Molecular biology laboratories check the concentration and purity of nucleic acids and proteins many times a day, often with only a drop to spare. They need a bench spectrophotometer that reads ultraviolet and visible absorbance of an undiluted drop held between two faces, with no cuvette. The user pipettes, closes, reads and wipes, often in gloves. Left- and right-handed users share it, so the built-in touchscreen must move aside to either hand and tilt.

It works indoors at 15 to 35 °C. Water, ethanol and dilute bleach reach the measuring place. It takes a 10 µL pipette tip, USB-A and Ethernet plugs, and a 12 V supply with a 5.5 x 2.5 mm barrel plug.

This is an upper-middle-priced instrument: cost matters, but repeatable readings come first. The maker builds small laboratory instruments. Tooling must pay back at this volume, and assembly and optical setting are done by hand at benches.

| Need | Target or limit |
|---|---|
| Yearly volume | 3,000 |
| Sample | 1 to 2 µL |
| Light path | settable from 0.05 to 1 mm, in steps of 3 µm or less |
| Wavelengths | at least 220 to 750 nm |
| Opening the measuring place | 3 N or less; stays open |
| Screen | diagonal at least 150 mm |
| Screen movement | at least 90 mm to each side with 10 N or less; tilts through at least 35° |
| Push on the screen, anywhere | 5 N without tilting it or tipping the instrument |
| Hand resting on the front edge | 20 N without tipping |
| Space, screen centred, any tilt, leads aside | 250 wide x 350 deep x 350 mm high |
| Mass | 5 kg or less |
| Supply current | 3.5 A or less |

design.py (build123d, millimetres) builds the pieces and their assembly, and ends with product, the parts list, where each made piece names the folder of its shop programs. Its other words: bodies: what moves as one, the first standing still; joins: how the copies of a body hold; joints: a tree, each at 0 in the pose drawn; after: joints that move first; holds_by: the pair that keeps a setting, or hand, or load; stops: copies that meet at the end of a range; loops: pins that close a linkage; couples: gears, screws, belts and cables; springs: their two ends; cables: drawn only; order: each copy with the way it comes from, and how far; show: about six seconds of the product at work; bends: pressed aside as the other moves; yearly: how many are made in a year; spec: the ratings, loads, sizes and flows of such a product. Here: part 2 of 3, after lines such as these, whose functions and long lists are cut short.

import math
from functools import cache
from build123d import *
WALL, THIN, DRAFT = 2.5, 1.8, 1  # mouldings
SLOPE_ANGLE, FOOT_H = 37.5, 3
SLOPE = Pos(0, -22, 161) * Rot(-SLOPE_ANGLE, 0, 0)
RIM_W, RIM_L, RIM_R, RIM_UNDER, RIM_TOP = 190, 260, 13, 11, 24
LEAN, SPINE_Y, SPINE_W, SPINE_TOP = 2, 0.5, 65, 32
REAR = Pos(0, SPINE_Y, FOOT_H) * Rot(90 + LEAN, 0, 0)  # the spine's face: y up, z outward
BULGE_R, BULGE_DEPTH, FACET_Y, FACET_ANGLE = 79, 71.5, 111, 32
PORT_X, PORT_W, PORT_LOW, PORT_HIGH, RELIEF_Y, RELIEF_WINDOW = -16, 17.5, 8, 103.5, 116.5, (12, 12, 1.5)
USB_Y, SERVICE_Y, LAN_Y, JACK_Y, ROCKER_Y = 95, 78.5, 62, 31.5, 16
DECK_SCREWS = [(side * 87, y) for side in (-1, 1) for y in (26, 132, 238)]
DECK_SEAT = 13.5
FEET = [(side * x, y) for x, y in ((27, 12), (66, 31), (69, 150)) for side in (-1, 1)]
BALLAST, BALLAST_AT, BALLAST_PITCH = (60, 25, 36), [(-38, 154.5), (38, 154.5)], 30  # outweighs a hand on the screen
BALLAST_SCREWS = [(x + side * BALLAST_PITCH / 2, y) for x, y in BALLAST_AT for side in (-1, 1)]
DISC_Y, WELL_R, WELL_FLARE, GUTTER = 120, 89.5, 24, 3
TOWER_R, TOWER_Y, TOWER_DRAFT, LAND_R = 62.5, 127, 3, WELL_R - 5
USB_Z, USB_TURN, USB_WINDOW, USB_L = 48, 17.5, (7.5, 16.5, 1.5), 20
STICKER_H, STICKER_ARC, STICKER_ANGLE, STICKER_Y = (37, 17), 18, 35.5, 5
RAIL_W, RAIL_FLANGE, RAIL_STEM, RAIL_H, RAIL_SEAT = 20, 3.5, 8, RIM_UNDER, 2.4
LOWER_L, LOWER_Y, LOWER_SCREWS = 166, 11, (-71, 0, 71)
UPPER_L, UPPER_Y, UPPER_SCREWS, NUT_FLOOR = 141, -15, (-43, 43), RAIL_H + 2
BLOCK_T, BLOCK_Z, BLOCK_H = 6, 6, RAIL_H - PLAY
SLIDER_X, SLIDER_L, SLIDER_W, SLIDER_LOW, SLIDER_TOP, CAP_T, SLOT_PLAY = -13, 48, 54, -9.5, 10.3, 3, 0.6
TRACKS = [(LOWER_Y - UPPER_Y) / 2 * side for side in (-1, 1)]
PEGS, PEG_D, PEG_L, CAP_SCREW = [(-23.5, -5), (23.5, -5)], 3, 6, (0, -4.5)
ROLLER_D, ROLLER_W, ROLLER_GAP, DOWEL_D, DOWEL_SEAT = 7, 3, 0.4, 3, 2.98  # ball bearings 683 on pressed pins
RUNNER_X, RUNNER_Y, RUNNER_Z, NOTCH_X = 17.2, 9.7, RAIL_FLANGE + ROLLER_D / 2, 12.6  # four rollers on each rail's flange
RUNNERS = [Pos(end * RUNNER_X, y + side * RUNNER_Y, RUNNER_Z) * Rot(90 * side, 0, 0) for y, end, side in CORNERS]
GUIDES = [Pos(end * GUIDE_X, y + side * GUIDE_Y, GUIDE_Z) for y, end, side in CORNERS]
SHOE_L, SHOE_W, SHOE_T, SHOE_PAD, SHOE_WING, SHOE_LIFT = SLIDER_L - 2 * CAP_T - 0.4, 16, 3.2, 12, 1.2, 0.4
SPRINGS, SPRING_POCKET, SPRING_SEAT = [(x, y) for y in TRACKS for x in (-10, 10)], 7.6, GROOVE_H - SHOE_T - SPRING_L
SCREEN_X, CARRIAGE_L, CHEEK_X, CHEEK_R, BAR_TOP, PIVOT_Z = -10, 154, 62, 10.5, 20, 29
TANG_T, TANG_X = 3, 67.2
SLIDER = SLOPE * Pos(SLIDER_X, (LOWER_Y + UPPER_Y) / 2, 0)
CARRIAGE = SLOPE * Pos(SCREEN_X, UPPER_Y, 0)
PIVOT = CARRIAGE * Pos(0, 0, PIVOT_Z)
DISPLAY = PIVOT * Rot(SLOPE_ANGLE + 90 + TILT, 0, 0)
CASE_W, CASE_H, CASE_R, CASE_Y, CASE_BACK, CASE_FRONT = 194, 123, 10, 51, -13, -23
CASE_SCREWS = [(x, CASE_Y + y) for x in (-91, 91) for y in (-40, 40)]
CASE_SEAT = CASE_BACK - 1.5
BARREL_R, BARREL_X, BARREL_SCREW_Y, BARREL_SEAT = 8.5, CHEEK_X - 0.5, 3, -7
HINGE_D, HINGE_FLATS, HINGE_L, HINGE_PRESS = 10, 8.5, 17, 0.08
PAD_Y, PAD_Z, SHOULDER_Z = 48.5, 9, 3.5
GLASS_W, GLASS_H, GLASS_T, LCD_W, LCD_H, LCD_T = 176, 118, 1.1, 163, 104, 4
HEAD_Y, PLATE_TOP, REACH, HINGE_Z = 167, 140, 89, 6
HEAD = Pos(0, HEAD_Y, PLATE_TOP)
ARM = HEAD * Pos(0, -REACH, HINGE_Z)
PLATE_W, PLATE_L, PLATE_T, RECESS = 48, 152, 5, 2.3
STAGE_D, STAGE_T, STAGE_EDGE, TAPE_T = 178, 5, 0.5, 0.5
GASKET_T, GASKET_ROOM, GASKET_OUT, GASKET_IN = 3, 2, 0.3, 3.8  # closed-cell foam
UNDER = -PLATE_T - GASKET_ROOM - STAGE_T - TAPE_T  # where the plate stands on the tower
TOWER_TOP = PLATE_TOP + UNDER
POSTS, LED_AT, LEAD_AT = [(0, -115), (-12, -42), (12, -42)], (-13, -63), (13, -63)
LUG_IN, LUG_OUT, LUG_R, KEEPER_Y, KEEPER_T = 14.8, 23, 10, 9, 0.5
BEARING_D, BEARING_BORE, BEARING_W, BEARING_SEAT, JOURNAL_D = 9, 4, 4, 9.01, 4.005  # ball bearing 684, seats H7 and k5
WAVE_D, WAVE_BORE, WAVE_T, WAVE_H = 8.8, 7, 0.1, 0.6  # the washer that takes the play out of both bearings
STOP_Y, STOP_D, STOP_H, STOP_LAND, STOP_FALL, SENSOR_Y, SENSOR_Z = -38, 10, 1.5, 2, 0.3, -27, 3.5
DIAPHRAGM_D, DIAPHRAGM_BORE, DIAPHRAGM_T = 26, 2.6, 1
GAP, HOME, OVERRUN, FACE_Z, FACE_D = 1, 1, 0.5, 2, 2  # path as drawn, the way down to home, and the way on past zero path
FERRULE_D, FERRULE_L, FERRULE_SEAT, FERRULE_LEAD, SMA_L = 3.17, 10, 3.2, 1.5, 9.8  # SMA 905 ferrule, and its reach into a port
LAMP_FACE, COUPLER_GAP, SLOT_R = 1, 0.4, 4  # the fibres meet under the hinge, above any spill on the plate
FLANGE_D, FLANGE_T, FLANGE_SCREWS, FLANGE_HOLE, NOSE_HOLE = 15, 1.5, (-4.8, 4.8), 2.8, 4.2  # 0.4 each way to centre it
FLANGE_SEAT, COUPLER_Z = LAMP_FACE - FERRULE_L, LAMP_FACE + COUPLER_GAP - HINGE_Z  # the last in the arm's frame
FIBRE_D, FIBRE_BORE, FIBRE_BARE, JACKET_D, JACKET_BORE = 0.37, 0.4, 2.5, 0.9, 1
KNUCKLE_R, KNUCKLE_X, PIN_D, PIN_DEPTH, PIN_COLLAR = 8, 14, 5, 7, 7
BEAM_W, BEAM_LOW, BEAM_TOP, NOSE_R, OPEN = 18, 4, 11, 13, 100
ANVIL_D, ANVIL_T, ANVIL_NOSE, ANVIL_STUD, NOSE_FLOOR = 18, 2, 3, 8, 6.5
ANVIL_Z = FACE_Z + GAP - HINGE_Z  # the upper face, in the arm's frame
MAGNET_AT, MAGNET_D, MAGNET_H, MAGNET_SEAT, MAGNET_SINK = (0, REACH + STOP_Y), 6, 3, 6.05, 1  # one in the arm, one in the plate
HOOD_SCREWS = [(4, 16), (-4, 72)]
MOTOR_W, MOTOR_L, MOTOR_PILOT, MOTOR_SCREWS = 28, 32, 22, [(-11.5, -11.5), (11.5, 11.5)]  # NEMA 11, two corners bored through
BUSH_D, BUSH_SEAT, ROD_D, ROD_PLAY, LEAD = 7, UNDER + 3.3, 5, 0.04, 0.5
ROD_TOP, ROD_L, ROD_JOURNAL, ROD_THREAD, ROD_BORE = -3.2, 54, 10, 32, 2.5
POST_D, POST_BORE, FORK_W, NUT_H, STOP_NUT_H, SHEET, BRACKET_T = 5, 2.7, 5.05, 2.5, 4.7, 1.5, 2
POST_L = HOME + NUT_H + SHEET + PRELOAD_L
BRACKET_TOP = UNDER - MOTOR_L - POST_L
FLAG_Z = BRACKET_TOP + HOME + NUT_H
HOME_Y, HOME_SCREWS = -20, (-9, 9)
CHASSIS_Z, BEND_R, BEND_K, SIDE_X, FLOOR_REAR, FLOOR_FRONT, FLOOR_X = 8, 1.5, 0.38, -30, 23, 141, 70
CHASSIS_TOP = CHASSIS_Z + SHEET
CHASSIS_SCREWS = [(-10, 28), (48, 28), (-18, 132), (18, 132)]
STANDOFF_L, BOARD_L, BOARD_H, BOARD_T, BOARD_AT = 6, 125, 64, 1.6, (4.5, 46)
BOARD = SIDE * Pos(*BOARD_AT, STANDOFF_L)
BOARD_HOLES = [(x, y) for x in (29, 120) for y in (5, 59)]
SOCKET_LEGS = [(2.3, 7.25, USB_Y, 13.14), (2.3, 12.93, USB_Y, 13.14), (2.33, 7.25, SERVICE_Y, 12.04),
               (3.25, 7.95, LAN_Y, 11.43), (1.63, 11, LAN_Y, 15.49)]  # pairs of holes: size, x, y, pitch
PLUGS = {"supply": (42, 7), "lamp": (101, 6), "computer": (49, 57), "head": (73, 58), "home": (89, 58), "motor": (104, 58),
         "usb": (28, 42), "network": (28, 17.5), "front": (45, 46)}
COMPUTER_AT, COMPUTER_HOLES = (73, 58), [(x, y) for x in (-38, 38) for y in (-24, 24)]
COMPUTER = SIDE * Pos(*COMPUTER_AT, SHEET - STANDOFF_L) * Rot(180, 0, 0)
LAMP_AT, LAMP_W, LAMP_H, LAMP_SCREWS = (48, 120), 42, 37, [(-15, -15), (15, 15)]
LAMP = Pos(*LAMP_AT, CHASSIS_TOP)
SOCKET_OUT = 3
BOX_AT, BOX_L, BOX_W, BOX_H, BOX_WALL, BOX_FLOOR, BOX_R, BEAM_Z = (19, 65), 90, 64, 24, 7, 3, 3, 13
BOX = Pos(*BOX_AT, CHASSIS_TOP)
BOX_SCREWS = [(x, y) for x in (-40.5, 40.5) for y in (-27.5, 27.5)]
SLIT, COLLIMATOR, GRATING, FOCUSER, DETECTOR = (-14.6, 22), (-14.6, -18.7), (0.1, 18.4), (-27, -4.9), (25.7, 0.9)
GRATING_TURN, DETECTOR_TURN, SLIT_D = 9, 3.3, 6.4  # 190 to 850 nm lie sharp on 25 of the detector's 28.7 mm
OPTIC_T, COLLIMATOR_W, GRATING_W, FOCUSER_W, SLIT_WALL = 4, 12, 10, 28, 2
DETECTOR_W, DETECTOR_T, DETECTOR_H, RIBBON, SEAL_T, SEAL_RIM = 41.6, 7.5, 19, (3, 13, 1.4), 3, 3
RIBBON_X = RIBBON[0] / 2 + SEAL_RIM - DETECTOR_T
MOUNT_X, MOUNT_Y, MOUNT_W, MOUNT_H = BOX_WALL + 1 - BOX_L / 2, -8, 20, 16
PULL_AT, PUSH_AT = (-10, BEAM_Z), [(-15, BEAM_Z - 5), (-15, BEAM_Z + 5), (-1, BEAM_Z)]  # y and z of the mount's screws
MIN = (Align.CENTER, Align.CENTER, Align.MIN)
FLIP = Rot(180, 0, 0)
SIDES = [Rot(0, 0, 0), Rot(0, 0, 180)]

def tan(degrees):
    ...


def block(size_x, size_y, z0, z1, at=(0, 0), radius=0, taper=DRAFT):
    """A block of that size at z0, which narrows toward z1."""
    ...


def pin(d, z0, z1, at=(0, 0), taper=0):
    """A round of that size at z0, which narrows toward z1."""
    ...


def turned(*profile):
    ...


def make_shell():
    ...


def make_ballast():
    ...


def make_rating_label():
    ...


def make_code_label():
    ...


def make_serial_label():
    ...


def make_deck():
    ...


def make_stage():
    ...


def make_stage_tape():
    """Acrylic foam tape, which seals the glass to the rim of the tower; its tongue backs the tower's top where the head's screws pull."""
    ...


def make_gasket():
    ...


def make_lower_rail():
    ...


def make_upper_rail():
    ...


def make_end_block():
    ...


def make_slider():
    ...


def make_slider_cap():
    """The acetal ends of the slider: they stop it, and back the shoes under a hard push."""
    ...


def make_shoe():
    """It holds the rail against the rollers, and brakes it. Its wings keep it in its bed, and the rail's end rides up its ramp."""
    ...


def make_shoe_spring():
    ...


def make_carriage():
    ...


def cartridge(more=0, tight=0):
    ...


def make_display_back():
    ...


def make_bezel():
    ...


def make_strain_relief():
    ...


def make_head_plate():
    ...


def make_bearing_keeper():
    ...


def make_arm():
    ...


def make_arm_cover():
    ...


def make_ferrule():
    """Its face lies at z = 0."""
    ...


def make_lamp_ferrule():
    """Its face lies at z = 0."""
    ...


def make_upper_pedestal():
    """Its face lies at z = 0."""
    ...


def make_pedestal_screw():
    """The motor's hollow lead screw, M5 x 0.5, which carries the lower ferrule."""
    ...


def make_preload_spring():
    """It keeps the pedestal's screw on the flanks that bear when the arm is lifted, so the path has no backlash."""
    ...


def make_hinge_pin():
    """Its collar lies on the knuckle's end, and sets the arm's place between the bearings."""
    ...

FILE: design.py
def make_arm_stop():
    # Its top falls away from a small land, on which no dirt stays
    r, head = MAGNET_D / 2, STOP_D / 2
    return turned((0, -MAGNET_SINK), (r, -MAGNET_SINK), (r, 0), (head, 0), (head, STOP_H - STOP_FALL), (STOP_LAND / 2, STOP_H), (0, STOP_H))


def make_magnet_cap():
    """It shuts the arm's magnet in, and lands on the stop."""
    return pin(MAGNET_D, 0, MAGNET_SINK)


def make_diaphragm():
    with BuildPart() as diaphragm:
        with BuildSketch():
            Circle(DIAPHRAGM_D / 2)
            Circle(DIAPHRAGM_BORE / 2, mode=Mode.SUBTRACT)
        extrude(amount=DIAPHRAGM_T)
    return diaphragm.part


def make_guide_post():
    return make_ring(POST_BORE, POST_D, 0, POST_L)


def flag_blank(fork):
    post = math.hypot(*MOTOR_SCREWS[1])
    with BuildSketch() as blank:
        with Locations(Rot(0, 0, 45)):
            with Locations((post / 2 + 1, 0)):
                Rectangle(post + 2, POST_D + 4.8)
            with Locations((post + 5, 0)):
                SlotCenterToCenter(12, fork, mode=Mode.SUBTRACT)
        Circle(6.5)
        Rectangle(2, 2 - HOME_Y, align=(Align.CENTER, Align.MAX))
    return blank.sketch


def make_home_flag():
    """Its fork runs on a guide post and keeps the screw from turning; at home its tongue dips under the sensor's beam."""
    with BuildPart() as flag:
        extrude(flag_blank(FORK_W), SHEET)
        Hole(ROD_D / 2)  # M5 x 0.5, locked between two nuts
    return flag.part


def bracket_blank():
    with BuildSketch() as blank:
        with Locations((0, -4.25)):
            RectangleRounded(33, 41.5, 4)
        Circle(3.2, mode=Mode.SUBTRACT)
        with Locations(*MOTOR_SCREWS):
            Circle(1.4, mode=Mode.SUBTRACT)
    return blank.sketch


def make_motor_bracket():
    with BuildPart() as bracket:
        extrude(bracket_blank(), BRACKET_T)
        with Locations(*[(x, HOME_Y) for x in HOME_SCREWS]):
            Hole(1)  # M2
    return bracket.part


# Chassis, board and spectrometer

BEND_SPAN = math.pi / 2 * (BEND_R + BEND_K * SHEET)
SOCKETS, SOCKET_PLAY = {USB_Y: (13.3, 15.6), SERVICE_Y: (12.1, 11), LAN_Y: (16, 13.5)}, 0.4  # place on the panel: width, height
LIPS = {USB_Y: 0.6}  # the flare round a socket's mouth, which passes through the panel


def chassis_folds(flat):
    """Port panel and side wall: the frame where each bend starts, its ends, and the frame of its flange."""
    over = Pos(0, BEND_SPAN) if flat else Pos(0, BEND_R + SHEET, BEND_R + SHEET) * Rot(90, 0, 0)
    side = Pos(SIDE_X + BEND_R, 0) * Rot(0, 0, 90)
    leaning = side * over * Pos(SPINE_Y, FOOT_H - CHASSIS_TOP - BEND_R) * Rot(0, 0, LEAN)
    panel = leaning * Pos(WALL + SHEET + BEND_R, 0) * Rot(0, 0, 90)
    return [(panel, 12, 108, panel * over), (side, FLOOR_REAR, FLOOR_FRONT, side * over)], leaning


def chassis_sheet(flat=False):
    folds, leaning = chassis_folds(flat)
    panel, side = (fold[3] for fold in folds)
    edge, across = WALL + SHEET + BEND_R, PORT_X - SIDE_X - BEND_R
    leaned = lambda *at: tuple((side.inverse() * leaning * Pos(*at)).position)[:2]
    with BuildPart() as sheet:
        with BuildSketch():
            Polygon((SIDE_X + BEND_R, FLOOR_REAR), (FLOOR_X, FLOOR_REAR), (FLOOR_X, FLOOR_FRONT), (SIDE_X + BEND_R, FLOOR_FRONT), align=None)
            fillet(vertices().group_by(Axis.X)[-1], 6)
            with Locations(*[Vector(BOX_AT) + Vector(at) for at in BOX_SCREWS], *[Vector(LAMP_AT) + Vector(at) for at in LAMP_SCREWS]):
                Circle(1.7, mode=Mode.SUBTRACT)
            with Locations(*CHASSIS_SCREWS):
                Circle(2.1, mode=Mode.SUBTRACT)
        with BuildSketch(Plane(side)):
            Polygon((FLOOR_REAR, 0), (FLOOR_FRONT, 0), (FLOOR_FRONT, 12), leaned(134, 80), leaned(134, 111), leaned(20, 111), leaned(16, 108),
                    leaned(edge, 108), leaned(edge, 12), leaned(FLOOR_REAR - 3, 12), align=None)
            holes = [Vector(BOARD_AT) + Vector(at) for at in BOARD_HOLES] + [Vector(COMPUTER_AT) + Vector(at) for at in COMPUTER_HOLES]
            with Locations(*[leaned(at.X, at.Y) for at in holes]):
                Circle(2.1, mode=Mode.SUBTRACT)
        with BuildSketch(Plane(panel)):
            Polygon((12, 0), (108, 0), (108, 26), (5.5, 26), (5.5, 2), (12, 2), align=None)
            for y, (wide, high) in SOCKETS.items():
                room = 2 * (SOCKET_PLAY + LIPS.get(y, 0))
                with Locations((y, STANDOFF_L + BOARD_T - SHEET - BEND_R + high / 2)):
                    Rectangle(wide + room, high + room, mode=Mode.SUBTRACT)
            with Locations((ROCKER_Y, across)):
                Rectangle(13.5, 8.5, mode=Mode.SUBTRACT)
            with Locations((JACK_Y, across)):
                Circle(4.1, mode=Mode.SUBTRACT)
        extrude(amount=SHEET)
        for start, x0, x1, _ in folds:
            with BuildSketch(Plane(start * Location(Plane.YZ.offset(x0)))):
                if flat:
                    Rectangle(BEND_SPAN, SHEET, align=Align.MIN)
                else:
                    with Locations((0, BEND_R + SHEET)):
                        Circle(BEND_R + SHEET)
                        Circle(BEND_R, mode=Mode.SUBTRACT)
                    Rectangle(BEND_R + SHEET, BEND_R + SHEET, align=Align.MIN, mode=Mode.INTERSECT)
            extrude(amount=x1 - x0)
    return sheet.part


def make_chassis():
    return chassis_sheet()


def make_control_board():
    with BuildPart() as board:
        with BuildSketch():
            Rectangle(BOARD_L, BOARD_H, align=Align.MIN)
            with Locations(*BOARD_HOLES):
                Circle(1.6, mode=Mode.SUBTRACT)
            for d, x, y, pitch in SOCKET_LEGS:
                with Locations((x, y - BOARD_AT[1])), GridLocations(0, pitch, 1, 2):
                    Circle(d / 2, mode=Mode.SUBTRACT)
        extrude(amount=BOARD_T)
    return board.part


def facing(at, *toward, turn=0):
    """The place of an optic on the spectrometer's floor: its x halves the angle between the rays."""
    way = sum(((Vector(point) - Vector(at)).normalized() for point in toward), Vector())
    return Pos(*at) * Rot(0, 0, math.degrees(math.atan2(way.Y, way.X)) + turn)


def behind(at, depth, y):
    """Where the plane of an optic's back crosses that y."""
    back = (at * Pos(-depth, 0)).position
    return back.X - (y - back.Y) * tan(at.orientation.Z), y


OPTICS = BOX * Pos(0, 0, BOX_FLOOR)
COLLIMATOR_AT, GRATING_AT = facing(COLLIMATOR, SLIT, GRATING), facing(GRATING, COLLIMATOR, FOCUSER, turn=GRATING_TURN)
FOCUSER_AT, DETECTOR_AT = facing(FOCUSER, GRATING, DETECTOR), facing(DETECTOR, FOCUSER, turn=DETECTOR_TURN)
RIBBON_AT = DETECTOR_AT * Pos(RIBBON_X, 0)
OPTIC_STOPS = [tuple((at * Pos(-OPTIC_T / 2, side * (wide + DOWEL_D) / 2)).position)[:2]
               for at, wide, side in ((COLLIMATOR_AT, COLLIMATOR_W, -1), (GRATING_AT, GRATING_W, 1), (DETECTOR_AT, DETECTOR_W, 1))]
MOUNT_T = behind(FOCUSER_AT, OPTIC_T, MOUNT_Y)[0] - MOUNT_X


def box_outline():
    """It is cut back round the slit's port, for the plug's nut."""
    with BuildSketch() as outline:
        RectangleRounded(BOX_L, BOX_W, 3)
        with Locations((SLIT[0], BOX_W / 2 - BOX_WALL + SLIT_WALL)):
            RectangleRounded(26, 20, 6, align=(Align.CENTER, Align.MIN), mode=Mode.SUBTRACT)
    return outline.sketch


def box_pocket():
    """Its slanted walls are the seats of collimator, detector and grating; a pin beside each is its side stop."""
    x, y = BOX_L / 2 - BOX_WALL, BOX_W / 2 - BOX_WALL
    with BuildSketch() as pocket:
        Polygon((-x, -y), (-25, -y), behind(COLLIMATOR_AT, OPTIC_T, -21.5), behind(COLLIMATOR_AT, OPTIC_T, -y), behind(DETECTOR_AT, DETECTOR_T, -y),
                behind(DETECTOR_AT, DETECTOR_T, y), (9, y), behind(GRATING_AT, OPTIC_T, 19.5), behind(GRATING_AT, OPTIC_T, y), (-x, y), align=None)
        fillet([v for v in pocket.vertices() if abs(v.Y) > y - 1], BOX_R)
    return pocket.sketch


def make_spectrometer_body():
    with BuildPart() as body:
        extrude(box_outline(), BOX_H)
        with BuildSketch(Plane.XY.offset(BOX_FLOOR)):
            add(box_pocket())
        extrude(amount=BOX_H, mode=Mode.SUBTRACT)
        add([pin(DOWEL_SEAT, 0, BOX_FLOOR, at) for at in OPTIC_STOPS], mode=Mode.SUBTRACT)
        for at in BOX_SCREWS:
            add([pin(2.5, 0, BOX_H, at), pin(3, 0, 8, at), pin(3, BOX_H, BOX_H - 8, at)], mode=Mode.SUBTRACT)  # M3 from both sides
        with Locations(Pos(SLIT[0], 0, BEAM_Z) * Rot(-90, 0, 0)):
            add(pin(SLIT_D, 0, BOX_W), mode=Mode.SUBTRACT)
        with Locations(Location(Plane.YZ.offset(-BOX_L / 2))):
            add([pin(3.4, 0, BOX_WALL, PULL_AT), *[pin(3, 0, BOX_WALL, at) for at in PUSH_AT]], mode=Mode.SUBTRACT)  # M3
    return body.part


def make_mirror_mount():
    """The wedge behind the focusing mirror: one screw pulls it onto three, which set focus, height and wavelength."""
    with BuildPart() as mount:
        Box(2 * MOUNT_T, MOUNT_W, MOUNT_H, align=(Align.MIN, Align.CENTER, Align.CENTER))
        split(bisect_by=Plane(Pos(MOUNT_T, 0) * Rot(FOCUSER_AT.orientation) * Rot(0, -90, 0)))
        add(Rot(0, 90, 0) * pin(3, 0, 2 * MOUNT_T, (0, PULL_AT[0] - MOUNT_Y)), mode=Mode.SUBTRACT)  # M3
    return mount.part


def make_spectrometer_lid():
    with BuildPart() as lid:
        with BuildSketch():
            add(box_outline())
            with Locations(*BOX_SCREWS):
                Circle(1.7, mode=Mode.SUBTRACT)
            with Locations(RIBBON_AT):
                RectangleRounded(*[size + 2 for size in RIBBON[:2]], 2, mode=Mode.SUBTRACT)
        extrude(amount=SHEET)
    return lid.part


def make_light_seal():
    with BuildPart() as seal:
        with BuildSketch():
            RectangleRounded(*[size + 2 * SEAL_RIM for size in RIBBON[:2]], 2)
            RectangleRounded(*RIBBON, mode=Mode.SUBTRACT)
        extrude(amount=SEAL_T)
    return seal.part


# Bought parts

@cache
def make_screw(d, length, head, high, cross=False):
    with BuildPart() as screw:
        add(pin(head, 0, high))
        fillet(screw.edges().group_by(Axis.Z)[-1], high * (0.1 if high == d else 0.7))
        add(pin(d, 0, -length))
        with BuildSketch(Plane.XY.offset(high)):
            if cross:
                Rectangle(head * 0.55, d * 0.2)
                Rectangle(d * 0.2, head * 0.55)
            else:
                RegularPolygon(d * 0.36, 6)
        extrude(amount=-high * 0.6, mode=Mode.SUBTRACT)
    return screw.part


def make_nut(d, flats, high):
    with BuildPart() as nut:
        with BuildSketch():
            RegularPolygon(flats / 2, 6, major_radius=False)
            Circle(d / 2, mode=Mode.SUBTRACT)
        extrude(amount=high)
    return nut.part


def make_lock_nut():
    with BuildPart() as nut:
        add([make_nut(4, 7, 3.2), make_ring(4, 6.6, 3.2, 5)])
    return nut.part


def make_wave_washer():
    wave, turns = (WAVE_H - WAVE_T) / 2, [math.radians(a) for a in range(0, 360, 10)]
    rims = [Edge.make_spline([(d / 2 * math.cos(a), d / 2 * math.sin(a), wave + wave * math.cos(3 * a)) for a in turns], periodic=True)
            for d in (WAVE_BORE, WAVE_D)]
    with BuildPart() as washer:
        extrude(Face.make_surface_from_curves(*rims), amount=WAVE_T, dir=(0, 0, 1))
    return washer.part


def make_cap_screw():
    with BuildPart() as screw:
        add(turned((0, 0), (3.35, 0), (1.5, -1.85), (1.5, -8), (0, -8)))
        with BuildSketch():
            RegularPolygon(1, 6, major_radius=False)
        extrude(amount=-1.2, mode=Mode.SUBTRACT)
    return screw.part


def make_set_screw():
    with BuildPart() as screw:
        add(turned((0, 0), (1.5, 0), (1.5, -7.5), (1, -8), (0, -8)))
        with BuildSketch():
            RegularPolygon(0.75, 6, major_radius=False)
        extrude(amount=-2, mode=Mode.SUBTRACT)
    return screw.part


def make_ring(bore, d, z0, z1):
    return turned((bore / 2, z0), (d / 2, z0), (d / 2, z1), (bore / 2, z1))


def make_hinge_body():
    with BuildPart() as body:
        add(cartridge())
        add(Rot(0, 90, 0) * pin(5, BARREL_X, BARREL_X - HINGE_L), mode=Mode.SUBTRACT)
    return body.part


def make_hinge_shaft():
    with BuildPart() as shaft:
        add([Rot(0, 90, 0) * pin(5, BARREL_X + 0.2, BARREL_X - HINGE_L), Rot(0, 90, 0) * pin(6.5, BARREL_X - HINGE_L, BARREL_X - HINGE_L - 1)])
        add(block(11.3, 12.2, -TANG_T / 2, TANG_T / 2, (BARREL_X + 5.85, 0), 1, 0))
        add(pin(3, -TANG_T, TANG_T, (TANG_X, 0)), mode=Mode.SUBTRACT)  # M3
    return shaft.part


def make_touch_glass():
    return block(GLASS_W, GLASS_H, 0, GLASS_T, radius=0.8, taper=0)


def make_lcd():
    post = BARREL_SEAT - WALL - CASE_FRONT - GLASS_T
    with BuildPart() as lcd:
        Box(LCD_W, LCD_H, LCD_T, align=MIN)
        add(block(80, 28, LCD_T, LCD_T + 7, (0, PAD_Y - CASE_Y), taper=0))  # its interface board
        add(pin(6, LCD_T, post, (0, BARREL_SCREW_Y - CASE_Y)))  # a post that the supplier adds to the module's frame
        add(pin(3, post, post - 6.5, (0, BARREL_SCREW_Y - CASE_Y)), mode=Mode.SUBTRACT)
    return lcd.part


def make_motor():
    with BuildPart() as motor:
        add(block(MOTOR_W, MOTOR_W, 0, -MOTOR_L, radius=3, taper=0))
        add([pin(MOTOR_PILOT, 0, 2), block(12, 4, 8 - MOTOR_L, 2 - MOTOR_L, (0, -MOTOR_W / 2 - 2), taper=0)])
        add([pin(6, 2, -MOTOR_L), pin(16, -16, -28), *[pin(2.7, 0, -MOTOR_L, at) for at in MOTOR_SCREWS]], mode=Mode.SUBTRACT)
    return motor.part


def make_bush():
    return turned((2.5, 1), (5.5, 1), (5.5, 0), (BUSH_D / 2, 0), (BUSH_D / 2, -4), (2.5, -4))


def make_home_sensor():
    with BuildPart() as sensor:
        Box(23, 5, 1.5, align=MIN)
        Box(13, 5, 7, align=MIN)
        add([block(5, 5, 1.5, 7, taper=0), *[pin(2.2, 0, 1.5, (x, 0)) for x in HOME_SCREWS]], mode=Mode.SUBTRACT)
    return sensor.part


def make_fibre(length):
    """The end of a fibre lead, polished flush with its ferrule; a quartz sleeve brings it up to the size of the nose's bore."""
    # The rest of the lead is a cable; its SMA plug is fitted once it is threaded through
    return turned((0, 0), (FIBRE_D / 2, 0), (FIBRE_D / 2, -FIBRE_BARE), (JACKET_D / 2, -FIBRE_BARE), (JACKET_D / 2, -length), (0, -length))


ARCH_Z = 5


def make_arm_fibre():
    with BuildPart() as fibre:
        with BuildSketch(Plane.XY.offset(ARCH_Z)), Locations((0, REACH)):
            Circle(JACKET_D / 2)
        revolve(axis=Axis((0, REACH / 2, ARCH_Z), (1, 0, 0)), revolution_arc=180)
        add(Pos(0, 0, COUPLER_Z) * FLIP * make_fibre(ARCH_Z - COUPLER_Z))
        add([pin(FIBRE_D, ANVIL_Z, ARCH_Z, (0, REACH)), pin(JACKET_D, ANVIL_Z + FIBRE_BARE, ARCH_Z, (0, REACH))])
    return fibre.part


def make_led():
    """The cone in its tip throws the light sideways, into the glass."""
    with BuildPart() as led:
        add(turned((0, 0), (2.9, 0), (2.9, 1), (2.5, 1), (2.5, 7.8), (2.3, 7.8), (0, 5.5)))
        add(block(3, 0.5, 0, -4, taper=0))
    return led.part


def make_socket(wide, high, deep, mouths, lip=0):
    """A board socket: it stands on z = 0, and its mouths (width, height, z, tongue) open toward -x."""
    with BuildPart() as socket:
        Box(deep, wide, high, align=(Align.MIN, Align.CENTER, Align.MIN))
        if lip:
            with BuildSketch(Plane.YZ), Locations((0, high / 2)):
                Rectangle(wide + 2 * lip, high + 2 * lip)
            extrude(amount=lip, taper=44)
        for y, z, middle, tongue in mouths:
            with BuildSketch(Plane.YZ), Locations((0, middle)):
                Rectangle(y, z)
                if tongue:
                    with Locations((0, tongue[2])):
                        Rectangle(*tongue[:2], mode=Mode.SUBTRACT)
            extrude(amount=9, mode=Mode.SUBTRACT)
    return socket.part


USB_A = (12.5, 5.1)  # USB-A receptacle
USB_TONGUE = (11.1, 1.8, 1.1)
USB_B = [(8.4, 7.8, 5.9, (5.6, 3.2, 0))]  # USB-B receptacle
RJ45 = [(11.9, 6.9, 5.2, None), (6.2, 2, 9.6, None), (4, 2, 11.4, None)]  # 8P8C jack


def make_port_cover():
    with BuildPart() as cover:
        add(block(13, 14, 0, 2.5, radius=1.5, taper=5))
        add(block(8, 8.6, 0, -6, taper=0))
        add(block(3.4, 5.8, 0, -6, taper=0), mode=Mode.SUBTRACT)
    return cover.part


def make_front_usb():
    wide, high, radius = USB_WINDOW
    with BuildPart() as socket:
        add([block(wide + 2, high + 1.5, 0, 0.8, radius=radius, taper=5), block(wide - 0.3, high - 0.3, 0, -USB_L, radius=radius, taper=0)])
        with BuildSketch(Plane.YZ), Locations((high / 2, -WALL)):  # snap wedges
            Polygon((-0.25, 0.15), (0.6, -0.5), (-0.25, -7), align=None)
            mirror(about=Plane.YZ)
        extrude(amount=2, both=True)
        with BuildSketch(Plane.XY.offset(0.8)):
            Rectangle(*USB_A, rotation=90)
            with Locations((USB_TONGUE[2], 0)):
                Rectangle(*USB_TONGUE[:2], rotation=90, mode=Mode.SUBTRACT)
        extrude(amount=-9, mode=Mode.SUBTRACT)
    return socket.part


def make_jack():
    with BuildPart() as jack:
        add(turned((0, -13), (3.25, -13), (3.25, -8), (4, -8), (4, 0), (5.5, 0), (5.5, 2.5), (4.5, 3.5), (0, 3.5)))
        add(make_ring(2.5, 6, 3.5, -6), mode=Mode.SUBTRACT)  # barrel plug 5.5 x 2.5
    return jack.part


# Rocker switch: a sprung plunger in the rocker's stem sits in the contact blade's notch, and snaps it over centre
ROCKER_PIVOT, ROCKER_TILT, ROCKER_R, ROCKER_UNDER, TAB_T, TAB_W, TAB_X = 0.75, 11, 5.45, 2, 0.8, 2.8, 5
ROCKER_SEAT = ROCKER_PIVOT - ROCKER_R * math.sin(math.asin(ROCKER_UNDER / ROCKER_R) + math.radians(ROCKER_TILT))  # its stop both ways
KNIFE_Z, BLADE_H, BLADE_T, BLADE_ARM, BLADE_UNDER, BLADE_OVER = -8.4, 3.2, 1, 3.6, 0.3, 1.4  # BLADE_H: knife edge to the nose's centre
STEM_D, STEM_L, STEM_FLOOR, PLUNGER_D, PLUNGER_SHANK = 3.4, 5.4, -6.8, 2, 3
TOGGLE_ANGLE = math.asin((ROCKER_PIVOT - KNIFE_Z) / BLADE_H * math.sin(math.radians(ROCKER_TILT)))  # between stem and blade, at either end
BLADE_TILT = math.degrees(TOGGLE_ANGLE) - ROCKER_TILT
PLUNGER_REACH = (ROCKER_PIVOT - KNIFE_Z) * math.cos(math.radians(ROCKER_TILT)) - BLADE_H * math.cos(TOGGLE_ANGLE)
CLICK_WIRE, CLICK_FREE, CLICK_RATE, CLICK_L = 0.28, 4.8, 2.05, PLUNGER_REACH - PLUNGER_SHANK
STEM = Pos(0, 0, ROCKER_PIVOT) * Rot(0, -ROCKER_TILT, 0) * FLIP
BLADE_OFF, BLADE_ON = (Pos(0, 0, KNIFE_Z) * Rot(0, side * BLADE_TILT, 0) for side in (1, -1))


def make_switch_housing():
    floor, contact = ((at * Pos(BLADE_ARM, 0, z)).position.Z for at, z in ((BLADE_OFF, BLADE_UNDER), (BLADE_ON, BLADE_OVER)))
    with BuildPart() as housing:
        add([block(15, 10.5, 0, 1.5, radius=1, taper=5), block(13.2, 8.2, 0, -10.5, taper=0)])
        with BuildSketch(Plane.XZ):  # snap wedges
            Polygon((6.5, -SHEET + 0.2), (7.3, -SHEET - 0.5), (6.5, -7), align=None)
            mirror(about=Plane.YZ)
        extrude(amount=2, both=True)
        add([block(11.2, 6.8, 2, ROCKER_SEAT, taper=0), block(2 * TAB_X, STEM_D + 0.4, 0, STEM_FLOOR, taper=0),
             block(2 * TAB_X, BLADE_T + 0.2, 0, floor, taper=0)], mode=Mode.SUBTRACT)
        add(Pos(0, 0, ROCKER_PIVOT) * Rot(90, 0, 0) * pin(1.3, -3.85, 3.85), mode=Mode.SUBTRACT)
        add([block(TAB_T, TAB_W, top, -16.5, (x, 0), taper=0) for x, top in ((0, floor), (TAB_X, contact))])
        with BuildSketch(Plane.XZ):  # the middle tab ends in a knife edge, the other in the fixed contact
            Polygon((-TAB_T / 2, floor), (TAB_T / 2, floor), (0, KNIFE_Z), align=None)
            with Locations((TAB_X, contact)):
                Rectangle(2.4, TAB_T, align=(Align.MAX, Align.MIN))
        extrude(amount=TAB_W / 2, both=True)
    return housing.part

def make_switch_rocker():
    with BuildPart() as rocker:
        with BuildSketch(Plane.XZ), Locations(Pos(0, ROCKER_PIVOT) * Rot(0, 0, ROCKER_TILT)):
            Circle(ROCKER_R)
            end = 1.05 + 6 * tan(ROCKER_TILT)
            Polygon((0, 1.05), (-6, end), (-6, -ROCKER_UNDER), (6, -ROCKER_UNDER), (6, end), align=None, mode=Mode.INTERSECT)
        extrude(amount=3.25, both=True)
        add([Pos(0, 0, ROCKER_PIVOT) * Rot(90, 0, 0) * pin(1.2, -3.8, 3.8), STEM * pin(STEM_D, 0, STEM_L)])
        add(STEM * pin(PLUNGER_D + 0.1, 0, STEM_L), mode=Mode.SUBTRACT)
    return rocker.part


def make_switch_spring():
    return make_ring(PLUNGER_D - 2 * CLICK_WIRE, PLUNGER_D, 0, CLICK_L)


def make_switch_plunger():  # runs in contact grease
    with BuildPart() as plunger:
        Sphere(PLUNGER_D / 2)
        add(pin(PLUNGER_D, 0, -PLUNGER_SHANK))
    return plunger.part


def make_switch_blade():
    """It tips on the knife edge: off, its arm lies on the housing's floor; on, under the fixed contact."""
    with BuildPart() as blade:
        with BuildSketch(Plane.XZ):
            Polygon((-1.4, -0.4), (1.4, -0.4), (BLADE_ARM, BLADE_UNDER), (BLADE_ARM, BLADE_OVER), (1.4, BLADE_OVER), (1.4, BLADE_H - 0.4),
                    (-1.4, BLADE_H - 0.4), align=None)
            with Locations((0, BLADE_H), (0, -PLUNGER_D / math.sqrt(2))):  # notches for the nose and the knife edge
                Rectangle(PLUNGER_D, PLUNGER_D, rotation=45, mode=Mode.SUBTRACT)
        extrude(amount=BLADE_T / 2, both=True)
    return blade.part


def make_computer():
    with BuildPart() as computer:
        add([block(85, 56, 0, BOARD_T, radius=3, taper=0), block(40, 32, BOARD_T, 4, taper=0), block(51, 5, BOARD_T, 10, (0, -24), taper=0)])
        with GridLocations(4.3, 0, 10, 1):
            add(block(1.3, 32, 4, 12, taper=0))
        add([pin(3.2, 0, BOARD_T, at) for at in COMPUTER_HOLES], mode=Mode.SUBTRACT)
    return computer.part


def make_flash_lamp():
    with BuildPart() as lamp:
        add([block(LAMP_W, LAMP_W, 0, LAMP_H, radius=2, taper=0), pin(16, LAMP_H, LAMP_H + 5), pin(6.35, LAMP_H, LAMP_H + 12)])  # SMA 905 port
        add([pin(3, 0, 6, at) for at in LAMP_SCREWS], mode=Mode.SUBTRACT)
    return lamp.part


def make_slit():
    """Its foil lies at z = 0, where the tip of an SMA 905 plug ends; its block stands on the floor, which keeps the slit upright."""
    with BuildPart() as slit:
        add([block(12, 2 * (BEAM_Z - BOX_FLOOR), -0.2, BOX_W / 2 - BOX_WALL - SLIT[1], taper=0), pin(6.35, 0, SMA_L)])
        add([pin(FERRULE_SEAT, 0, SMA_L), pin(0.4, 0, -0.2)], mode=Mode.SUBTRACT)
    return slit.part


def make_optic(wide, radius=0, clear=0):
    """A mirror or grating, which faces +x, that far clear of the floor."""
    with BuildPart() as optic, Locations((0, 0, BEAM_Z - BOX_FLOOR)):
        Box(OPTIC_T, wide, 2 * (BEAM_Z - BOX_FLOOR - clear), align=(Align.MAX, Align.CENTER, Align.CENTER))
        if radius:
            with Locations((radius - 1, 0)):
                Sphere(radius, rotation=(0, 0, 90), mode=Mode.SUBTRACT)
    return optic.part


def make_detector():
    with BuildPart() as detector:
        Box(DETECTOR_T, DETECTOR_W, DETECTOR_H, align=(Align.MAX, Align.CENTER, Align.MIN))
        add(block(*RIBBON[:2], DETECTOR_H, DETECTOR_H + 6, (RIBBON_X, 0), RIBBON[2], 0))
    return detector.part


m2x4, m2x5 = (make_screw(2, length, 4, 1.6, True) for length in (4, 5))
m25x5, m25x50 = make_screw(2.5, 5, 4.7, 1.4), make_screw(2.5, 50, 4.5, 2.5)
m3x6, m3x8, m3x10, m3x14 = (make_screw(3, length, 5.7, 1.65) for length in (6, 8, 10, 14))
m4x8, m4x16, m4x18 = (make_screw(4, length, 7.6, 2.2) for length in (8, 16, 18))
st22x6, st22x13, st29x9 = make_screw(2.2, 6.5, 4.2, 1.8, True), make_screw(2.2, 13, 4.2, 1.8, True), make_screw(2.9, 9.5, 5.5, 2.4, True)

FLANKS = [REAR * Pos(0, STICKER_Y + h / 2, -BULGE_DEPTH) * Rot(0, side * STICKER_ANGLE, 0) * Pos(0, 0, BULGE_R)
          for h, side in zip(STICKER_H, (1, -1))]
PANEL = REAR * Pos(PORT_X, 0, -WALL)
SWITCH = PANEL * Pos(0, ROCKER_Y, 0) * Rot(0, 0, 90)
ON_BOARD = BOARD * Pos(-SOCKET_OUT, -BOARD_AT[1], BOARD_T)
FRONT_USB = Pos(0, TOWER_Y, USB_Z) * Rot(0, 0, USB_TURN) * Pos(0, TOWER_R + (TOWER_TOP - USB_Z) * tan(TOWER_DRAFT)) * Rot(TOWER_DRAFT - 90, 0, 0)
ROLLERS = [SLIDER * at for at in RUNNERS + GUIDES]
AXLES = [ARM * Rot(0, 90 * side, 0) for side in (1, -1)]
BEARINGS = [AXLES[0] * Pos(0, 0, -WAVE_H), AXLES[1]]
CAPS = [SLIDER * side * Location(Plane.YZ.offset(SLIDER_L / 2 - CAP_T)) for side in SIDES]
SCREEN = DISPLAY * Pos(0, CASE_Y, CASE_FRONT)
RELIEFS = [REAR * Pos(0, RELIEF_Y, 0), DISPLAY * Pos(0, PAD_Y, PAD_Z)]
ENDS = [SLOPE * Pos(0, LOWER_Y) * side * Pos(LOWER_L / 2, 0, BLOCK_H / 2) * Rot(0, 90, 0) for side in SIDES]

if __name__ == "__main__":
    ferrule, thin_nut, standoff = make_ferrule(), make_nut(ROD_D, 8, NUT_H), make_ring(3, 4.2, 0, STANDOFF_L)
    clinch_nut = turned((1.5, -0.9), (2.1, -0.9), (2.1, 0), (3.15, 0), (3.15, 1.5), (1.5, 1.5))
    assembly = Compound(children=[
        SLOPE * make_shell(),  # Shell-1
        SLOPE * make_deck(),  # Deck-1
        *[SLOPE * Pos(*at, DECK_SEAT) * FLIP * st29x9 for at in DECK_SCREWS],  # Deck screw
        *[Pos(*at, FOOT_H) * turned((0, 0), (0, -FOOT_H), (5, -FOOT_H), (6, 0)) for at in FEET],  # Foot
        *[Pos(*at, FOOT_H + WALL) * make_ballast() for at in BALLAST_AT],  # Ballast
        *[Pos(*at, FOOT_H) * FLIP * m4x8 for at in BALLAST_SCREWS],  # Ballast screw
        REAR * Pos(12, 54) * make_rating_label(),  # Rating label-1
        FLANKS[0] * make_code_label(),  # Code label-1
        FLANKS[1] * make_serial_label(),  # Serial label-1
        *[at * make_strain_relief() for at in RELIEFS],  # Strain relief
        SLOPE * Pos(0, LOWER_Y) * make_lower_rail(),  # Lower rail-1
        *[SLOPE * Pos(x, LOWER_Y, RAIL_SEAT) * FLIP * m4x18 for x in LOWER_SCREWS],  # Lower rail screw
        *[SLOPE * Pos(x, LOWER_Y, RIM_UNDER + WALL) * make_ring(4.3, 9, 0, 0.8) for x in LOWER_SCREWS],  # Rail washer
        *[SLOPE * Pos(x, LOWER_Y, RIM_UNDER + WALL + 0.8) * make_lock_nut() for x in LOWER_SCREWS],  # Rail nut
        *[at * make_end_block() for at in ENDS],  # End block
        *[at * Pos(BLOCK_H / 2 - BLOCK_Z, 0, BLOCK_T - 2) * m3x10 for at in ENDS],  # End block screw
        SLIDER * make_slider(),  # Slider-1
        *[at * make_slider_cap() for at in CAPS],  # Slider cap
        *[at * Pos(*CAP_SCREW, CAP_T - 0.2) * make_cap_screw() for at in CAPS],  # Cap screw
        *[SLIDER * Pos(0, y, -SHOE_T) * make_shoe() for y in TRACKS],  # Shoe
        *[SLIDER * Pos(*at, SPRING_SEAT) * make_shoe_spring() for at in SPRINGS],  # Shoe spring
        *[at * make_ring(DOWEL_D, 4.3, 0, ROLLER_W) for at in ROLLERS],  # Roller inner ring
        *[at * make_ring(4.32, ROLLER_D, 0, ROLLER_W) for at in ROLLERS],  # Roller outer ring
        *[SLIDER * Pos(x, -7, RUNNER_Z) * Rot(-90, 0, 0) * pin(DOWEL_D, 0, 14) for x in (-RUNNER_X, RUNNER_X)],  # Middle pin
        *[SLIDER * side * Pos(x, SLIDER_W / 2, RUNNER_Z) * Rot(90, 0, 0) * pin(DOWEL_D, 0, 8)
          for side in SIDES for x in (-RUNNER_X, RUNNER_X)],  # Outer pin
        *[SLIDER * at * Pos(0, 0, ROLLER_W - 6) * pin(DOWEL_D, 0, 6) for at in GUIDES],  # Upright pin
        CARRIAGE * make_upper_rail(),  # Upper rail-1
        CARRIAGE * make_carriage(),  # Carriage-1
        *[CARRIAGE * Pos(x, 0, NUT_FLOOR) * make_lock_nut() for x in UPPER_SCREWS],  # Rail nut
        *[CARRIAGE * Pos(x, 0, RAIL_SEAT) * FLIP * m4x16 for x in UPPER_SCREWS],  # Upper rail screw
        *[PIVOT * side * make_hinge_shaft() for side in SIDES],  # Hinge shaft
        *[PIVOT * side * make_hinge_body() for side in SIDES],  # Hinge body
        *[PIVOT * side * Pos(TANG_X, 0, -TANG_T / 2 - WALL) * FLIP * m3x6 for side in SIDES],  # Tang screw
        DISPLAY * make_display_back(),  # Display back-1
        DISPLAY * make_bezel(),  # Bezel-1
        SCREEN * make_touch_glass(),  # Touch glass-1
        SCREEN * Pos(0, 0, GLASS_T) * make_lcd(),  # LCD-1
        *[DISPLAY * Pos(*at, CASE_SEAT) * st22x6 for at in CASE_SCREWS],  # Case screw
        DISPLAY * Pos(0, BARREL_SCREW_Y, BARREL_SEAT) * m3x8,  # Barrel screw-1
        Pos(0, DISC_Y, TOWER_TOP) * make_stage_tape(),  # Stage tape-1
        HEAD * Pos(0, 0, UNDER + TAPE_T) * make_stage(),  # Stage-1
        HEAD * Pos(0, 0, -PLATE_T - GASKET_T) * make_gasket(),  # Gasket-1
        HEAD * make_head_plate(),  # Head plate-1
        *[HEAD * Pos(*at, UNDER - WALL - 0.5) * make_ring(3.2, 7, 0, 0.5) for at in POSTS],  # Head washer
        *[HEAD * Pos(*at, UNDER - WALL - 0.5) * FLIP * m3x8 for at in POSTS],  # Head screw
        HEAD * Pos(*LED_AT, UNDER - WALL - 1) * make_led(),  # Stage LED-1
        HEAD * Pos(0, STOP_Y) * make_arm_stop(),  # Arm stop-1
        HEAD * Pos(0, 0, -DIAPHRAGM_T) * make_diaphragm(),  # Diaphragm-1
        HEAD * Pos(0, 0, BUSH_SEAT) * FLIP * make_bush(),  # Guide bush-1
        HEAD * Pos(0, SENSOR_Y - 3.25, -3) * Rot(-3, 0, 0) * block(4, 1.5, 6, 9, (0, 0.75), taper=0),  # Hall sensor-1
        HEAD * Pos(0, SENSOR_Y, SENSOR_Z) * Rot(-90, 0, 0) * turned((0, 0.2), (1.98, 0.2), (1.98, 5), (0, 5)),  # Camera-1
        HEAD * Pos(0, 0, FACE_Z) * ferrule,  # Ferrule-1
        ARM * Pos(0, 0, COUPLER_Z) * FLIP * ferrule,  # Ferrule-2
        HEAD * Pos(0, -REACH, LAMP_FACE) * make_lamp_ferrule(),  # Lamp ferrule-1
        *[HEAD * Pos(x, -REACH, FLANGE_SEAT - FLANGE_T) * FLIP * m2x5 for x in FLANGE_SCREWS],  # Flange screw
        HEAD * Pos(0, 0, FACE_Z) * make_fibre(64),  # Detector fibre-1
        HEAD * Pos(0, -REACH, LAMP_FACE) * make_fibre(14),  # Lamp fibre-1
        HEAD * Pos(0, 0, ROD_TOP) * make_pedestal_screw(),  # Pedestal screw-1
        HEAD * Pos(0, 0, UNDER) * make_motor(),  # Motor-1
        HEAD * Pos(0, 0, UNDER) * make_ring(ROD_D, 15.9, -27.98, -16.02),  # Motor nut-1
        HEAD * Pos(0, 0, FLAG_Z) * make_home_flag(),  # Home flag-1
        HEAD * Pos(0, 0, FLAG_Z - NUT_H) * thin_nut,  # Thin nut-1
        HEAD * Pos(0, 0, FLAG_Z + SHEET) * make_nut(ROD_D, 8, STOP_NUT_H),  # Stop nut-1
        HEAD * Pos(0, 0, FLAG_Z + SHEET) * make_preload_spring(),  # Preload spring-1
        *[HEAD * Pos(*at, BRACKET_TOP) * make_guide_post() for at in MOTOR_SCREWS],  # Guide post
        HEAD * Pos(0, 0, BRACKET_TOP - BRACKET_T) * make_motor_bracket(),  # Motor bracket-1
        *[HEAD * Pos(*at, BRACKET_TOP - BRACKET_T) * FLIP * m25x50 for at in MOTOR_SCREWS],  # Motor screw
        HEAD * Pos(0, HOME_Y, BRACKET_TOP) * make_home_sensor(),  # Home sensor-1
        *[HEAD * Pos(x, HOME_Y, BRACKET_TOP + 1.5) * m2x4 for x in HOME_SCREWS],  # Sensor screw
        ARM * make_arm(),  # Arm-1
        ARM * make_arm_cover(),  # Arm cover-1
        *[ARM * Pos(*at, BEAM_LOW) * FLIP * st22x13 for at in HOOD_SCREWS],  # Cover screw
        ARM * Pos(0, REACH, ANVIL_Z) * FLIP * make_upper_pedestal(),  # Upper pedestal-1
        ARM * Pos(0, REACH, NOSE_FLOOR) * thin_nut,  # Thin nut-2
        ARM * make_arm_fibre(),  # Arm fibre-1
        ARM * Pos(*MAGNET_AT, STOP_H - HINGE_Z + MAGNET_SINK) * pin(MAGNET_D, 0, MAGNET_H),  # Magnet-1
        HEAD * Pos(0, STOP_Y, -MAGNET_SINK - MAGNET_H) * pin(MAGNET_D, 0, MAGNET_H),  # Magnet-2
        ARM * Pos(*MAGNET_AT, STOP_H - HINGE_Z) * make_magnet_cap(),  # Magnet cap-1
        *[at * Pos(0, 0, KNUCKLE_X) * make_hinge_pin() for at in BEARINGS],  # Hinge pin
        *[at * Pos(0, 0, LUG_OUT - BEARING_W) * make_ring(BEARING_BORE, 5.88, 0, BEARING_W) for at in BEARINGS],  # Bearing inner ring
        *[at * Pos(0, 0, LUG_OUT - BEARING_W) * make_ring(5.9, BEARING_D, 0, BEARING_W) for at in BEARINGS],  # Bearing outer ring
        BEARINGS[0] * Pos(0, 0, LUG_OUT) * make_wave_washer(),  # Wave washer-1
        *[at * Pos(0, 0, LUG_OUT) * make_bearing_keeper() for at in AXLES],  # Bearing keeper
        *[at * Pos(0, KEEPER_Y, LUG_OUT + KEEPER_T) * m25x5 for at in AXLES],  # Keeper screw
        Pos(0, 0, CHASSIS_Z) * make_chassis(),  # Chassis-1
        *[Pos(*at, CHASSIS_Z - WALL) * FLIP * m3x6 for at in CHASSIS_SCREWS],  # Chassis screw
        *[Pos(*at, CHASSIS_TOP) * clinch_nut for at in CHASSIS_SCREWS],  # Clinch nut
        *[BOARD * Pos(*at, -STANDOFF_L) * standoff for at in BOARD_HOLES],  # Standoff
        *[COMPUTER * Pos(*at, -STANDOFF_L) * standoff for at in COMPUTER_HOLES],  # Standoff
        BOARD * make_control_board(),  # Control board-1
        COMPUTER * make_computer(),  # Computer-1
        *[BOARD * Pos(*at, BOARD_T) * m3x6 for at in BOARD_HOLES],  # Board screw
        *[COMPUTER * Pos(*at, BOARD_T) * m3x6 for at in COMPUTER_HOLES],  # Board screw
        ON_BOARD * Pos(0, USB_Y) * make_socket(*SOCKETS[USB_Y], 17, [(*USB_A, z, USB_TONGUE) for z in (3.6, 12)], LIPS[USB_Y]),  # Twin USB socket-1
        ON_BOARD * Pos(0, SERVICE_Y) * make_socket(*SOCKETS[SERVICE_Y], 16, USB_B),  # Service USB socket-1
        ON_BOARD * Pos(0, SERVICE_Y, 5.9) * Rot(0, -90, 0) * make_port_cover(),  # Port cover-1
        ON_BOARD * Pos(0, LAN_Y) * make_socket(*SOCKETS[LAN_Y], 21, RJ45),  # Ethernet socket-1
        PANEL * Pos(0, JACK_Y) * make_jack(),  # DC jack-1
        PANEL * Pos(0, JACK_Y, -SHEET - 4) * make_nut(8, 13, 4),  # Jack nut-1
        SWITCH * make_switch_housing(),  # Switch housing-1
        SWITCH * make_switch_rocker(),  # Switch rocker-1
        SWITCH * STEM * make_switch_spring(),  # Switch spring-1
        SWITCH * STEM * Pos(0, 0, PLUNGER_REACH) * make_switch_plunger(),  # Switch plunger-1
        SWITCH * BLADE_OFF * make_switch_blade(),  # Switch blade-1
        FRONT_USB * make_front_usb(),  # Front USB socket-1
        LAMP * make_flash_lamp(),  # Flash lamp-1
        *[LAMP * Pos(*at, -SHEET) * FLIP * m3x6 for at in LAMP_SCREWS],  # Unit screw
        *[BOX * Pos(*at, -SHEET) * FLIP * m3x6 for at in BOX_SCREWS],  # Unit screw
        BOX * make_spectrometer_body(),  # Spectrometer body-1
        BOX * Pos(0, 0, BOX_H) * make_spectrometer_lid(),  # Spectrometer lid-1
        *[BOX * Pos(*at, BOX_H + SHEET) * m3x6 for at in BOX_SCREWS],  # Lid screw
        BOX * Pos(*SLIT, BEAM_Z) * Rot(-90, 0, 0) * make_slit(),  # Slit-1
        *[BOX * Pos(*at) * pin(DOWEL_D, 0, 8) for at in OPTIC_STOPS],  # Optic stop
        OPTICS * COLLIMATOR_AT * make_optic(COLLIMATOR_W, 82),  # Collimating mirror-1
        OPTICS * GRATING_AT * make_optic(GRATING_W),  # Grating-1
        OPTICS * FOCUSER_AT * make_optic(FOCUSER_W, 120, 1),  # Focusing mirror-1
        BOX * Pos(MOUNT_X, MOUNT_Y, BEAM_Z) * make_mirror_mount(),  # Mirror mount-1
        BOX * Pos(-BOX_L / 2, *PULL_AT) * Rot(0, -90, 0) * m3x14,  # Pull screw-1
        *[BOX * Pos(-BOX_L / 2, *at) * Rot(0, -90, 0) * make_set_screw() for at in PUSH_AT],  # Push screw
        OPTICS * DETECTOR_AT * make_detector(),  # Detector-1
        BOX * RIBBON_AT * Pos(0, 0, BOX_H - SEAL_T) * make_light_seal(),  # Light seal-1
    ])


def spot(place, *point):
    return tuple((place * Pos(*point)).position)


def way(place, *vector):
    return tuple(Vector(spot(place, *vector)) - place.position)


def copies(name, *numbers):
    return [f"{name}-{n}" for n in (numbers if len(numbers) > 1 else range(1, numbers[0] + 1))]


def made(name, material, finish, **more):
    return {name: {"folder": name.lower().replace(" ", "_"), "material": material, "finish": finish, **more}}


def unit(name, material, finish, grams, **more):
    return {"bought": name, "material": material, "finish": finish, "grams": grams, **more}


def thread(d, pitch, start, end, male=False):
    return {"male": male, "d": d, "pitch": pitch, "from": start, "to": end}


def put(names, side, travel=40):
    return {"put": [names] if isinstance(names, str) else names, "from": side, "travel": travel}


def rings(*numbers):
    return [f"Roller {ring} ring-{n}" for n in numbers for ring in ("inner", "outer")]


def lead(d, finish, *through):
    return {"d": d, "finish": finish, "through": list(through)}


def wire(d, colour, *through):
    return lead(d, f"{colour} plastic", *[("frame", *point) for point in through])


def plug(name, shift=0):
    return spot(BOARD, PLUGS[name][0] + shift, PLUGS[name][1], BOARD_T), LEFT


def to_computer(d, name, over, x):
    """A lead from a plug of the board over the chassis' side wall."""
    return wire(d, "grey", (plug(name)[0], RIGHT), ((SIDE_X + 18, over, 112), UP), ((SIDE_X, over, 119), LEFT), ((SIDE_X - 24, over + 12, 104), DOWN),
                (spot(COMPUTER, x, -24, 10), RIGHT))


def under_plate(shift):
    """The way from the sensor housing to the hole in the stage."""
    x, y = LEAD_AT[0] + shift, LEAD_AT[1]
    return [(spot(HEAD, 6, SENSOR_Y - 1 + shift, -4.3), RIGHT), (spot(HEAD, 17.5, -42, -4.3 + shift * 0.4), BEHIND), (spot(HEAD, x, y, -7), DOWN),
            (spot(HEAD, x, y, UNDER - 4), DOWN)]


BLACK, UP, DOWN, RIGHT, LEFT, AHEAD, BEHIND = "#1c1e21 plastic", (0, 0, 1), (0, 0, -1), (1, 0, 0), (-1, 0, 0), (0, 1, 0), (0, -1, 0)
OVER, BENEATH, BACK, FRONT = way(SLOPE, 0, 0, 1), way(SLOPE, 0, 0, -1), way(DISPLAY, 0, 0, 1), way(DISPLAY, 0, 0, -1)
OUT, IN, DOWNHILL, UPHILL = way(REAR, 0, 0, 1), way(REAR, 0, 0, -1), way(SLOPE, 0, 1, 0), way(SLOPE, 0, -1, 0)
HINGE = "friction hinge insert 10 x 17, 0.4 N m"
STEPPER = "linear stepper motor NEMA 11, 28 x 32, non-captive, nut M5 x 0.5, two through holes, 12 V 4 W"
ROCKER = f"rectangular rocker switch 15 x 10.5, cut-out 13.5 x 8.5, 1-pole, 3 A, 3 N, with spring of {CLICK_RATE} N/mm, free length {CLICK_FREE}"
LOWER_RUN, UPPER_RUN, UPPER_AT = (LOWER_L - SLIDER_L) / 2, (UPPER_L - SLIDER_L) / 2, SCREEN_X - SLIDER_X
SLIDE, REACH_OUT = [-LOWER_RUN - SLIDER_X, LOWER_RUN - SLIDER_X], [-UPPER_RUN - UPPER_AT, UPPER_RUN - UPPER_AT]
LABELS = ["Rating label-1", "Code label-1", "Serial label-1"]
ROLLER_PINS = [f"{name} pin-{n}" for name, n in (("Outer", 4), ("Middle", 1), ("Outer", 3), ("Middle", 2), ("Middle", 1), ("Outer", 1),
                                                 ("Middle", 2), ("Outer", 2))] + copies("Upright pin", len(GUIDES))  # of each roller
CORES = [("red", -2.5), ("white", 0), ("black", 2.5)]
PATH = [-HOME, GAP + OVERRUN]
TURNS = [end / LEAD * 360 for end in PATH]

product = {
    "name": "Microvolume UV-Vis spectrophotometer",
    "yearly": 3000,
    "pieces": {
        **made("Shell", "PC-ABS", "#2b2d31 plastic"), **made("Deck", "PC-ABS", "#dcdde0 paint"),
        **made("Rating label", "PET", "white plastic"), **made("Code label", "PET", "white plastic"), **made("Serial label", "PET", "white plastic"),
        **made("Stage", "soda-lime glass", "clear"), **made("Gasket", "foam", "light grey rubber"), **made("Light seal", "foam", "black rubber"),
        **made("Stage tape", "foam", "light grey rubber"), **made("Ballast", "mild steel S235", "zinc steel"),
        **made("Lower rail", "aluminium 6063-T6", "black anodised"), **made("Upper rail", "aluminium 6063-T6", "black anodised"),
        **made("End block", "PC-ABS", BLACK), **made("Slider", "aluminium 6063-T6", "black anodised"), **made("Slider cap", "acetal (POM)", BLACK),
        **made("Shoe", "PTFE", BLACK), **made("Shoe spring", "spring steel", "blackened steel"),
        **made("Carriage", "PC-ABS", BLACK), **made("Display back", "PC-ABS", BLACK),
        **made("Bezel", "PC-ABS", "#55565a plastic"), **made("Strain relief", "rubber EPDM", "black rubber"),
        **made("Head plate", "aluminium A380", "#c8cacc paint"), **made("Arm", "aluminium A380", "black paint"),
        **made("Arm cover", "PC-ABS", "#4a4b4f plastic"),
        **made("Ferrule", "stainless steel 316", "stainless steel"), **made("Lamp ferrule", "stainless steel 316", "stainless steel"),
        **made("Arm stop", "stainless steel 316", "stainless steel"), **made("Magnet cap", "stainless steel 316", "stainless steel"),
        **made("Upper pedestal", "stainless steel 316", "stainless steel",
               threads=[thread(ROD_D, LEAD, (0, 0, -ANVIL_NOSE - ANVIL_T - 2), (0, 0, -ANVIL_NOSE - ANVIL_T - ANVIL_STUD), True)]),
        **made("Pedestal screw", "stainless steel 303", "stainless steel",
               threads=[thread(ROD_D, LEAD, (0, 0, ROD_THREAD - ROD_L), (0, 0, -ROD_L), True)]),
